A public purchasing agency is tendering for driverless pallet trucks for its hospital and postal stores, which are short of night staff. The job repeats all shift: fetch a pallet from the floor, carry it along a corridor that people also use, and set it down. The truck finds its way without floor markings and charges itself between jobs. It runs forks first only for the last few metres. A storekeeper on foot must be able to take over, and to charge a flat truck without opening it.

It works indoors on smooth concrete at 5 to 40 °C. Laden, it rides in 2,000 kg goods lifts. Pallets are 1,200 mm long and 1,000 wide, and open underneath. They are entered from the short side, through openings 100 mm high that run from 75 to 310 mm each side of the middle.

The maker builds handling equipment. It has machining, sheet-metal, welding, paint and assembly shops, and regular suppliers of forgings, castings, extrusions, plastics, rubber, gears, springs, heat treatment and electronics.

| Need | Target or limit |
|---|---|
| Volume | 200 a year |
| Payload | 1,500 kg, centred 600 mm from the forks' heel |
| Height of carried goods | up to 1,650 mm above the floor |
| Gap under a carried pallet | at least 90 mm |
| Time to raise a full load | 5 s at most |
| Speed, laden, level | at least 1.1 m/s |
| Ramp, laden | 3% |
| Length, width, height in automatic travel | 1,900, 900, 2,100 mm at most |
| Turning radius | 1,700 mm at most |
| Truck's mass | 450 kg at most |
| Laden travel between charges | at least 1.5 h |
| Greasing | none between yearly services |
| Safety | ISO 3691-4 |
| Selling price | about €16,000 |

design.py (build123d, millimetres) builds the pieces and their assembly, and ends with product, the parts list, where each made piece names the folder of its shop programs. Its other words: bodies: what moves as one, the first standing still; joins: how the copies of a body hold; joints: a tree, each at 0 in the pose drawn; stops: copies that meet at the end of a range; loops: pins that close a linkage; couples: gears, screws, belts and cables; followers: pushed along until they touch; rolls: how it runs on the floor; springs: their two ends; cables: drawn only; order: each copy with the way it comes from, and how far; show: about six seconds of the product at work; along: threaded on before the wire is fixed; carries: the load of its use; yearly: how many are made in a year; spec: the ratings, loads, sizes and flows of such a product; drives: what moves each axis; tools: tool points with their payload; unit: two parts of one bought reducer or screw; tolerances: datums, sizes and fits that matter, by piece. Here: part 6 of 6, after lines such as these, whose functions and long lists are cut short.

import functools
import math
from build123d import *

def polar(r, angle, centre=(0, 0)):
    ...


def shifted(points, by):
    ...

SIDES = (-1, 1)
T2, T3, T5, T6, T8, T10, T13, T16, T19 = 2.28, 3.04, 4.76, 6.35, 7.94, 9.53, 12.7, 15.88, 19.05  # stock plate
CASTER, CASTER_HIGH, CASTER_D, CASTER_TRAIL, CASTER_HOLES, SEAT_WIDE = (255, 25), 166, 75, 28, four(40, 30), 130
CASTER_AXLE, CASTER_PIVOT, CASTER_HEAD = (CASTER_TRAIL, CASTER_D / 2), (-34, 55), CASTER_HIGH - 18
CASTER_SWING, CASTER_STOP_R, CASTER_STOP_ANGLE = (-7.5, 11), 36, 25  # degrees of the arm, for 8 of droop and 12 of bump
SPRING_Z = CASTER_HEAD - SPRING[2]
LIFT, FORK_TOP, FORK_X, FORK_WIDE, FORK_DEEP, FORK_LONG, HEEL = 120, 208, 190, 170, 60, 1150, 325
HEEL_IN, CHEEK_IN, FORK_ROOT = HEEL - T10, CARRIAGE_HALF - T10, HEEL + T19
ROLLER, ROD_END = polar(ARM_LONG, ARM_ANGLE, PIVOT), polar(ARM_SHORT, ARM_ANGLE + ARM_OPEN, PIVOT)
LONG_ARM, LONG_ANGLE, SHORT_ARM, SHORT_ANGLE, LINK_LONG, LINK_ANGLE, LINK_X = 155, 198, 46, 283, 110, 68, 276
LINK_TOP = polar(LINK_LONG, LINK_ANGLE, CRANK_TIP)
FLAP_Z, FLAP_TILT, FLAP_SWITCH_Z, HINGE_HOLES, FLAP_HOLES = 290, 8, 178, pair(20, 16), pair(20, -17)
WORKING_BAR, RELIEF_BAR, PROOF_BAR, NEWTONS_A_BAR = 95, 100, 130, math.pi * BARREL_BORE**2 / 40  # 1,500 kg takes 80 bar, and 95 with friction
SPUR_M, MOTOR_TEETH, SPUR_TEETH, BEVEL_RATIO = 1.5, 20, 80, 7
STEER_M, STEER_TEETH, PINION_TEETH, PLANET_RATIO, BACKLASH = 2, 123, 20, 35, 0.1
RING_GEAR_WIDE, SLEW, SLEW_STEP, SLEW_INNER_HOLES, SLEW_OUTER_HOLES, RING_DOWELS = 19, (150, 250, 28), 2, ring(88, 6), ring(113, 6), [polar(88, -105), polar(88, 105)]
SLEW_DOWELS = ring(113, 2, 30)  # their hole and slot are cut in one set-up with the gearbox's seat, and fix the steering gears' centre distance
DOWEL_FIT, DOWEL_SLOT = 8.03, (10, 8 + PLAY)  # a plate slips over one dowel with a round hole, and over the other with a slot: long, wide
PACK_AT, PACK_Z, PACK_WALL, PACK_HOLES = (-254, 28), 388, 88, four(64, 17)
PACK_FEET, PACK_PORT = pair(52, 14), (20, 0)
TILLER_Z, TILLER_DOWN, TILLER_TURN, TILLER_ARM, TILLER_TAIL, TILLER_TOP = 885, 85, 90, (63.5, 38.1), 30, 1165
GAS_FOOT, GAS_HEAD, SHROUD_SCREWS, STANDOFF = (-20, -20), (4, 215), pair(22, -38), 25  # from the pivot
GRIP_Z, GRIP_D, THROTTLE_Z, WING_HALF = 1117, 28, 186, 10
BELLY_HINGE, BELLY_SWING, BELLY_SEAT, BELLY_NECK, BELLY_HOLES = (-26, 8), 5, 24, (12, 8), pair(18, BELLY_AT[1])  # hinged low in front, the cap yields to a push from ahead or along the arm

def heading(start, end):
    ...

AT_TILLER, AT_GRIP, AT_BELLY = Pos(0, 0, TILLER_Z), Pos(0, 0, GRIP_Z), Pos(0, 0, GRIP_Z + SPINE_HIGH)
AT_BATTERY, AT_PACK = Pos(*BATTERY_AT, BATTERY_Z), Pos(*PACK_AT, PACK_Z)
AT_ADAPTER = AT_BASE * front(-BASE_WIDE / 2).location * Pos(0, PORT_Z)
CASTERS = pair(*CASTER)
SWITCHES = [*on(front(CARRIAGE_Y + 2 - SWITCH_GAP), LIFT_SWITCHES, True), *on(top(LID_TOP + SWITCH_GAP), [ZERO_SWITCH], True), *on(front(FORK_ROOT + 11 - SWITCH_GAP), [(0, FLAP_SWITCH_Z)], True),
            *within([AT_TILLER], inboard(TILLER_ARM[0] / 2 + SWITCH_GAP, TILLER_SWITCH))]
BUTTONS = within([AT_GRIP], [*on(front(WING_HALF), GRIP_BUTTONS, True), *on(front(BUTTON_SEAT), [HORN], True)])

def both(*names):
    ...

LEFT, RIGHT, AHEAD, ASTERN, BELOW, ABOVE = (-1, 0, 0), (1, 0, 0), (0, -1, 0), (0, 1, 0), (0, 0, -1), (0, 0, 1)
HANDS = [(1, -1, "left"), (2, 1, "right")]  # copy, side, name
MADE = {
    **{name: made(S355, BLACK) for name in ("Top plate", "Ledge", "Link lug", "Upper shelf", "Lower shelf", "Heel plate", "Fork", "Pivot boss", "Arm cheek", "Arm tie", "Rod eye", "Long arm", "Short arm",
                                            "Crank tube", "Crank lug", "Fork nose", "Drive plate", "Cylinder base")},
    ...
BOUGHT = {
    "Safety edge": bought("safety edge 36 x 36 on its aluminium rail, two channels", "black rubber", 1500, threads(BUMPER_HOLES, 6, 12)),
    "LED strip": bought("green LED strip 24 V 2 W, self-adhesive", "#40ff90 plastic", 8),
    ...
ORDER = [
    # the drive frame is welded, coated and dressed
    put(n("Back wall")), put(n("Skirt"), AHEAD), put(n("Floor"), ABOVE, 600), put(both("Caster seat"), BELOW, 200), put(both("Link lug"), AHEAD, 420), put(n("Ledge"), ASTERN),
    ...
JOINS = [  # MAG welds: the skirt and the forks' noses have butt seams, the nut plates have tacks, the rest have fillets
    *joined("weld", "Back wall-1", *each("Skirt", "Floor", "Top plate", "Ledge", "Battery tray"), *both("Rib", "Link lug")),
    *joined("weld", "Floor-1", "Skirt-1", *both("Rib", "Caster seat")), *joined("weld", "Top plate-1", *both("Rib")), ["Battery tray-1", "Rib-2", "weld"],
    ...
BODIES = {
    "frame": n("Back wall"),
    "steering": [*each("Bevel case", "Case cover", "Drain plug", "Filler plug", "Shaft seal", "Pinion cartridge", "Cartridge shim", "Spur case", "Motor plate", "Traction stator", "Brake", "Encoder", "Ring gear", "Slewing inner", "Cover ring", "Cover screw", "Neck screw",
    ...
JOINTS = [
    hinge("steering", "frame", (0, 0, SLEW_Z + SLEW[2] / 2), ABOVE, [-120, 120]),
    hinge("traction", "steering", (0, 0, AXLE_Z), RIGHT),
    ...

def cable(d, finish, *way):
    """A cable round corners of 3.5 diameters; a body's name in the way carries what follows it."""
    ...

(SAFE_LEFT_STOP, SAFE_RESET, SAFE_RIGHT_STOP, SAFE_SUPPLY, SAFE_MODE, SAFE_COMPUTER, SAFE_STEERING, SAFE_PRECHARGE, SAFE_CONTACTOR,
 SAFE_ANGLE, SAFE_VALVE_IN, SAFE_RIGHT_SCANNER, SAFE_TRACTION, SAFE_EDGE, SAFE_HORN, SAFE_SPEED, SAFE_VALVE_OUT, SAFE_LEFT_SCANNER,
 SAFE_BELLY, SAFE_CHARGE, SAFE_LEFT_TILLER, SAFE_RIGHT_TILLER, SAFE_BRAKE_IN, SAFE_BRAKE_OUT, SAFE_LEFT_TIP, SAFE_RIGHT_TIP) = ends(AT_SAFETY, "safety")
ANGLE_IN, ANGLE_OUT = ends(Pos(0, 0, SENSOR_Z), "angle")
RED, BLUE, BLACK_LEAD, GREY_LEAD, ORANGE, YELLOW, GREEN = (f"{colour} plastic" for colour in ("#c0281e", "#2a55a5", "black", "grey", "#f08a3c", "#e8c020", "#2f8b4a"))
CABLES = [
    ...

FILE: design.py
    # through the tiller's spindle and arm
    cable(4, BLACK_LEAD, "tiller", AT_GRIP * Pos(8, 0, THROTTLE_Z - 15), (8, 0, 1210), (12, -6, 1170), (12, -6, 1085), (12, 12, 1040), (10, 12, 870), "tiller swivel", (2, -2, 845), (2, -2, 715), "frame", (2, -2, 678), (0, -45, 678), (0, -45, 711), ANGLE_OUT),
    cable(3, BLACK_LEAD, "tiller swivel", SWITCHES[4] * Pos(0, -4, -19), (-53, -30, 885), (-53, 0, 868), (-53, 0, 844), (-22, 0, 844), (-2, 2.5, 844), (-2, 2.5, 715), "frame", (-2, 2.5, 685), (-60, 60, 689), (-247, 60, 689), SAFE_LEFT_TILLER),
    cable(3, BLACK_LEAD, "tiller swivel", SWITCHES[5] * Pos(0, 4, -19), (53, -30, 885), (53, 0, 868), (53, 0, 844), (22, 0, 844), (2, 2.5, 844), (2, 2.5, 715), "frame", (2, 2.5, 685), (-40, 68, 689), (-236, 68, 689), SAFE_RIGHT_TILLER),
    cable(3, BLACK_LEAD, "tiller", AT_BELLY * Pos(-14.5, -8, -5), (-27, -8, 1317), (-27, -8, 1285), (-8, -8, 1260), (-8, -8, 1210), (-12, -6, 1170), (-12, -6, 1085), (-12, 12, 1040), (-10, 12, 870), "tiller swivel", (-2.5, -2, 845), (-2.5, -2, 715), "frame", (-2.5, -2, 678), (-70, 52, 678), (-130, 52, 705), (-247, 52, 705), SAFE_BELLY),
    cable(2, BLACK_LEAD, "tiller", BUTTONS[0] * Pos(0, 0, -11), (-14, -2, 1197), AT_GRIP * Pos(-14, -2, THROTTLE_Z - 15)),
    cable(2, BLACK_LEAD, "tiller", BUTTONS[1] * Pos(0, 0, -11), (14, -2, 1197), AT_GRIP * Pos(14, -2, THROTTLE_Z - 15)),
    cable(2, BLACK_LEAD, "tiller", BUTTONS[2] * Pos(0, 0, -10), (0, 3, 1222), AT_GRIP * Pos(0, 3, THROTTLE_Z - 15)),
    # pressure hose, 3/16 inch, 350 bar
    cable(10, "black rubber", AT_ADAPTER * Pos(0, 0, 20), (0, 183, 317), (-234, 183, 317), (-234, 138, 388), AT_PACK * Pos(PACK_PORT[0], PACK_WALL - PACK_AT[1] + 14)),
]

product = {
    "name": "Autonomous pallet truck",
    "yearly": 200,
    "pieces": {**{name: {"folder": name.lower().replace(" ", "_"), **piece} for name, piece in MADE.items()}, **BOUGHT},
    "bodies": BODIES,
    "joins": JOINS,
    "joints": JOINTS,
    "stops": [
        *({"joint": f"{hand} suspension", "at": at, "between": [f"Caster arm-{k}", f"Caster fork-{k}"]} for k, _, hand in HANDS for at in CASTER_SWING),
        {"joint": "lift", "at": 0, "between": ["Piston rod-1", "Gland-1"]},
        {"joint": "lift", "at": -LIFT, "between": ["Piston rod-1", "Cylinder base-1"]},
        {"joint": "flap", "at": -FLAP_TILT, "between": ["Pallet flap-1", "Heel plate-1"]},
        *({"joint": "tiller swivel", "at": way * TILLER_TURN, "between": ["Swivel lug-1", f"Stop screw-{k}"]} for k, way, _ in HANDS),
        *({"joint": "tiller", "at": at, "between": ["Tiller arm-1", "Tiller pin-2"]} for at in (0, TILLER_DOWN)),
        *({"joint": "belly button", "at": at, "between": ["Belly rocker-1", "Belly switch-1"]} for at in (-BELLY_SWING, 0)),
    ],
    "loops": [
        *({"between": [f"{hand} links", "frame"], "at": [way * LINK_X, *LINK_TOP], "axis": RIGHT} for _, way, hand in HANDS),
        *({"between": [f"{hand} rod", f"{hand} arm"], "at": [way * FORK_X, *ROD_END], "axis": RIGHT} for _, way, hand in HANDS),
        {"between": ["gas tube", "tiller"], "at": [0, GAS_HEAD[0], TILLER_Z + GAS_HEAD[1]], "axis": RIGHT},
    ],
    "couples": [
        {"follows": "bevel shaft", "drive": "traction", "ratio": BEVEL_RATIO, "between": ["Bevel pinion-1", "Crown wheel-1"], "unit": True},
        {"follows": "traction rotor", "drive": "bevel shaft", "ratio": -SPUR_TEETH / MOTOR_TEETH, "between": ["Motor pinion-1", "Spur wheel-1"]},
        {"follows": "steering pinion", "drive": "steering", "ratio": -STEER_TEETH / PINION_TEETH, "between": ["Steering pinion-1", "Ring gear-1"]},
        {"follows": "steering rotor", "drive": "steering pinion", "ratio": PLANET_RATIO, "between": ["Sun shaft-1", "Planet carrier-1"], "unit": True},
    ],
    "followers": [{"joint": "cam pin", "between": ["Cam pin-1", "Tiller housing-1"], "toward": -1}],
    "springs": [{"copy": f"Caster spring-{k}", "from": [f"{hand} suspension", [*at, SPRING_Z]], "to": [f"{hand} caster", [*at, CASTER_HEAD]]} for (k, _, hand), at in zip(HANDS, shifted(CASTERS, (0, CASTER_TRAIL)))],
    "rolls": {"along": AHEAD, "driven_by": "traction",
              "wheels": [["traction", "Tyre-1"], *([f"{hand} roller", f"Load roller-{k}"] for k, _, hand in HANDS), *([f"{hand} caster wheel", f"Caster wheel-{k}"] for k, _, hand in HANDS)]},

    "drives": [
        {"joint": "traction", "by": ["Traction stator-1", "Traction rotor-1"], "rated": 125, "peak": 300, "speed": 643, "brake": True},
        {"joint": "steering", "by": ["Steering stator-1", "Steering rotor-1"], "rated": 230, "peak": 460, "speed": 84},
        {"joint": "lift", "by": ["Barrel-1", "Piston rod-1"], "rated": round(WORKING_BAR * NEWTONS_A_BAR), "peak": round(RELIEF_BAR * NEWTONS_A_BAR), "speed": 35, "brake": True},  # its brake is the check valve
    ],
    "tools": [{"on": "Fork-2", "at": [0, FORK_ROOT + 600, FORK_TOP], "payload_kg": 1500}],
    "carries": [{"on": both("Fork"), "newtons": 14700}],
    "tolerances": {name: {"features": [{"at": [*polar(DOWEL_SLOT[1] / 2, heading(*dowels) + 90 * way, dowels[1]), T16 / 2], "place": 0.015} for way in SIDES]}  # the flanks of the dowels' slots
                   for name, dowels in (("Motor plate", RING_DOWELS), ("Ring gear", RING_DOWELS), ("Drive plate", SLEW_DOWELS))},
    "cables": CABLES,
    "order": ORDER,
    "show": [
        {"move": {"lift": -LIFT}, "seconds": 1},
        {"move": {"traction": -360}, "seconds": 1.2},
        {"move": {"lift": 0, "flap": -FLAP_TILT}, "seconds": 1.2},
        {"light": True, "seconds": 0.3},
        {"move": {"traction": 180}, "seconds": 1.4},
        {"move": {"steering": 70, "tiller": 50}, "seconds": 0.9},
        {"move": {"steering": -70, "tiller swivel": -50}, "seconds": 1.2},
        {"move": {"steering": 0, "tiller swivel": 0, "tiller": 0}, "seconds": 0.9},
    ],
    "spec": {"grams": 375000, "volts": 48, "size": [1705, 812, 1870],
             "loads": [{"in": "Barrel-1", "bar": PROOF_BAR}, {"in": "Gland-1", "bar": PROOF_BAR}, {"in": "Case cover-1", "bar": 0.3}]},  # the cylinder's test pressure; warm air over the gear grease
}
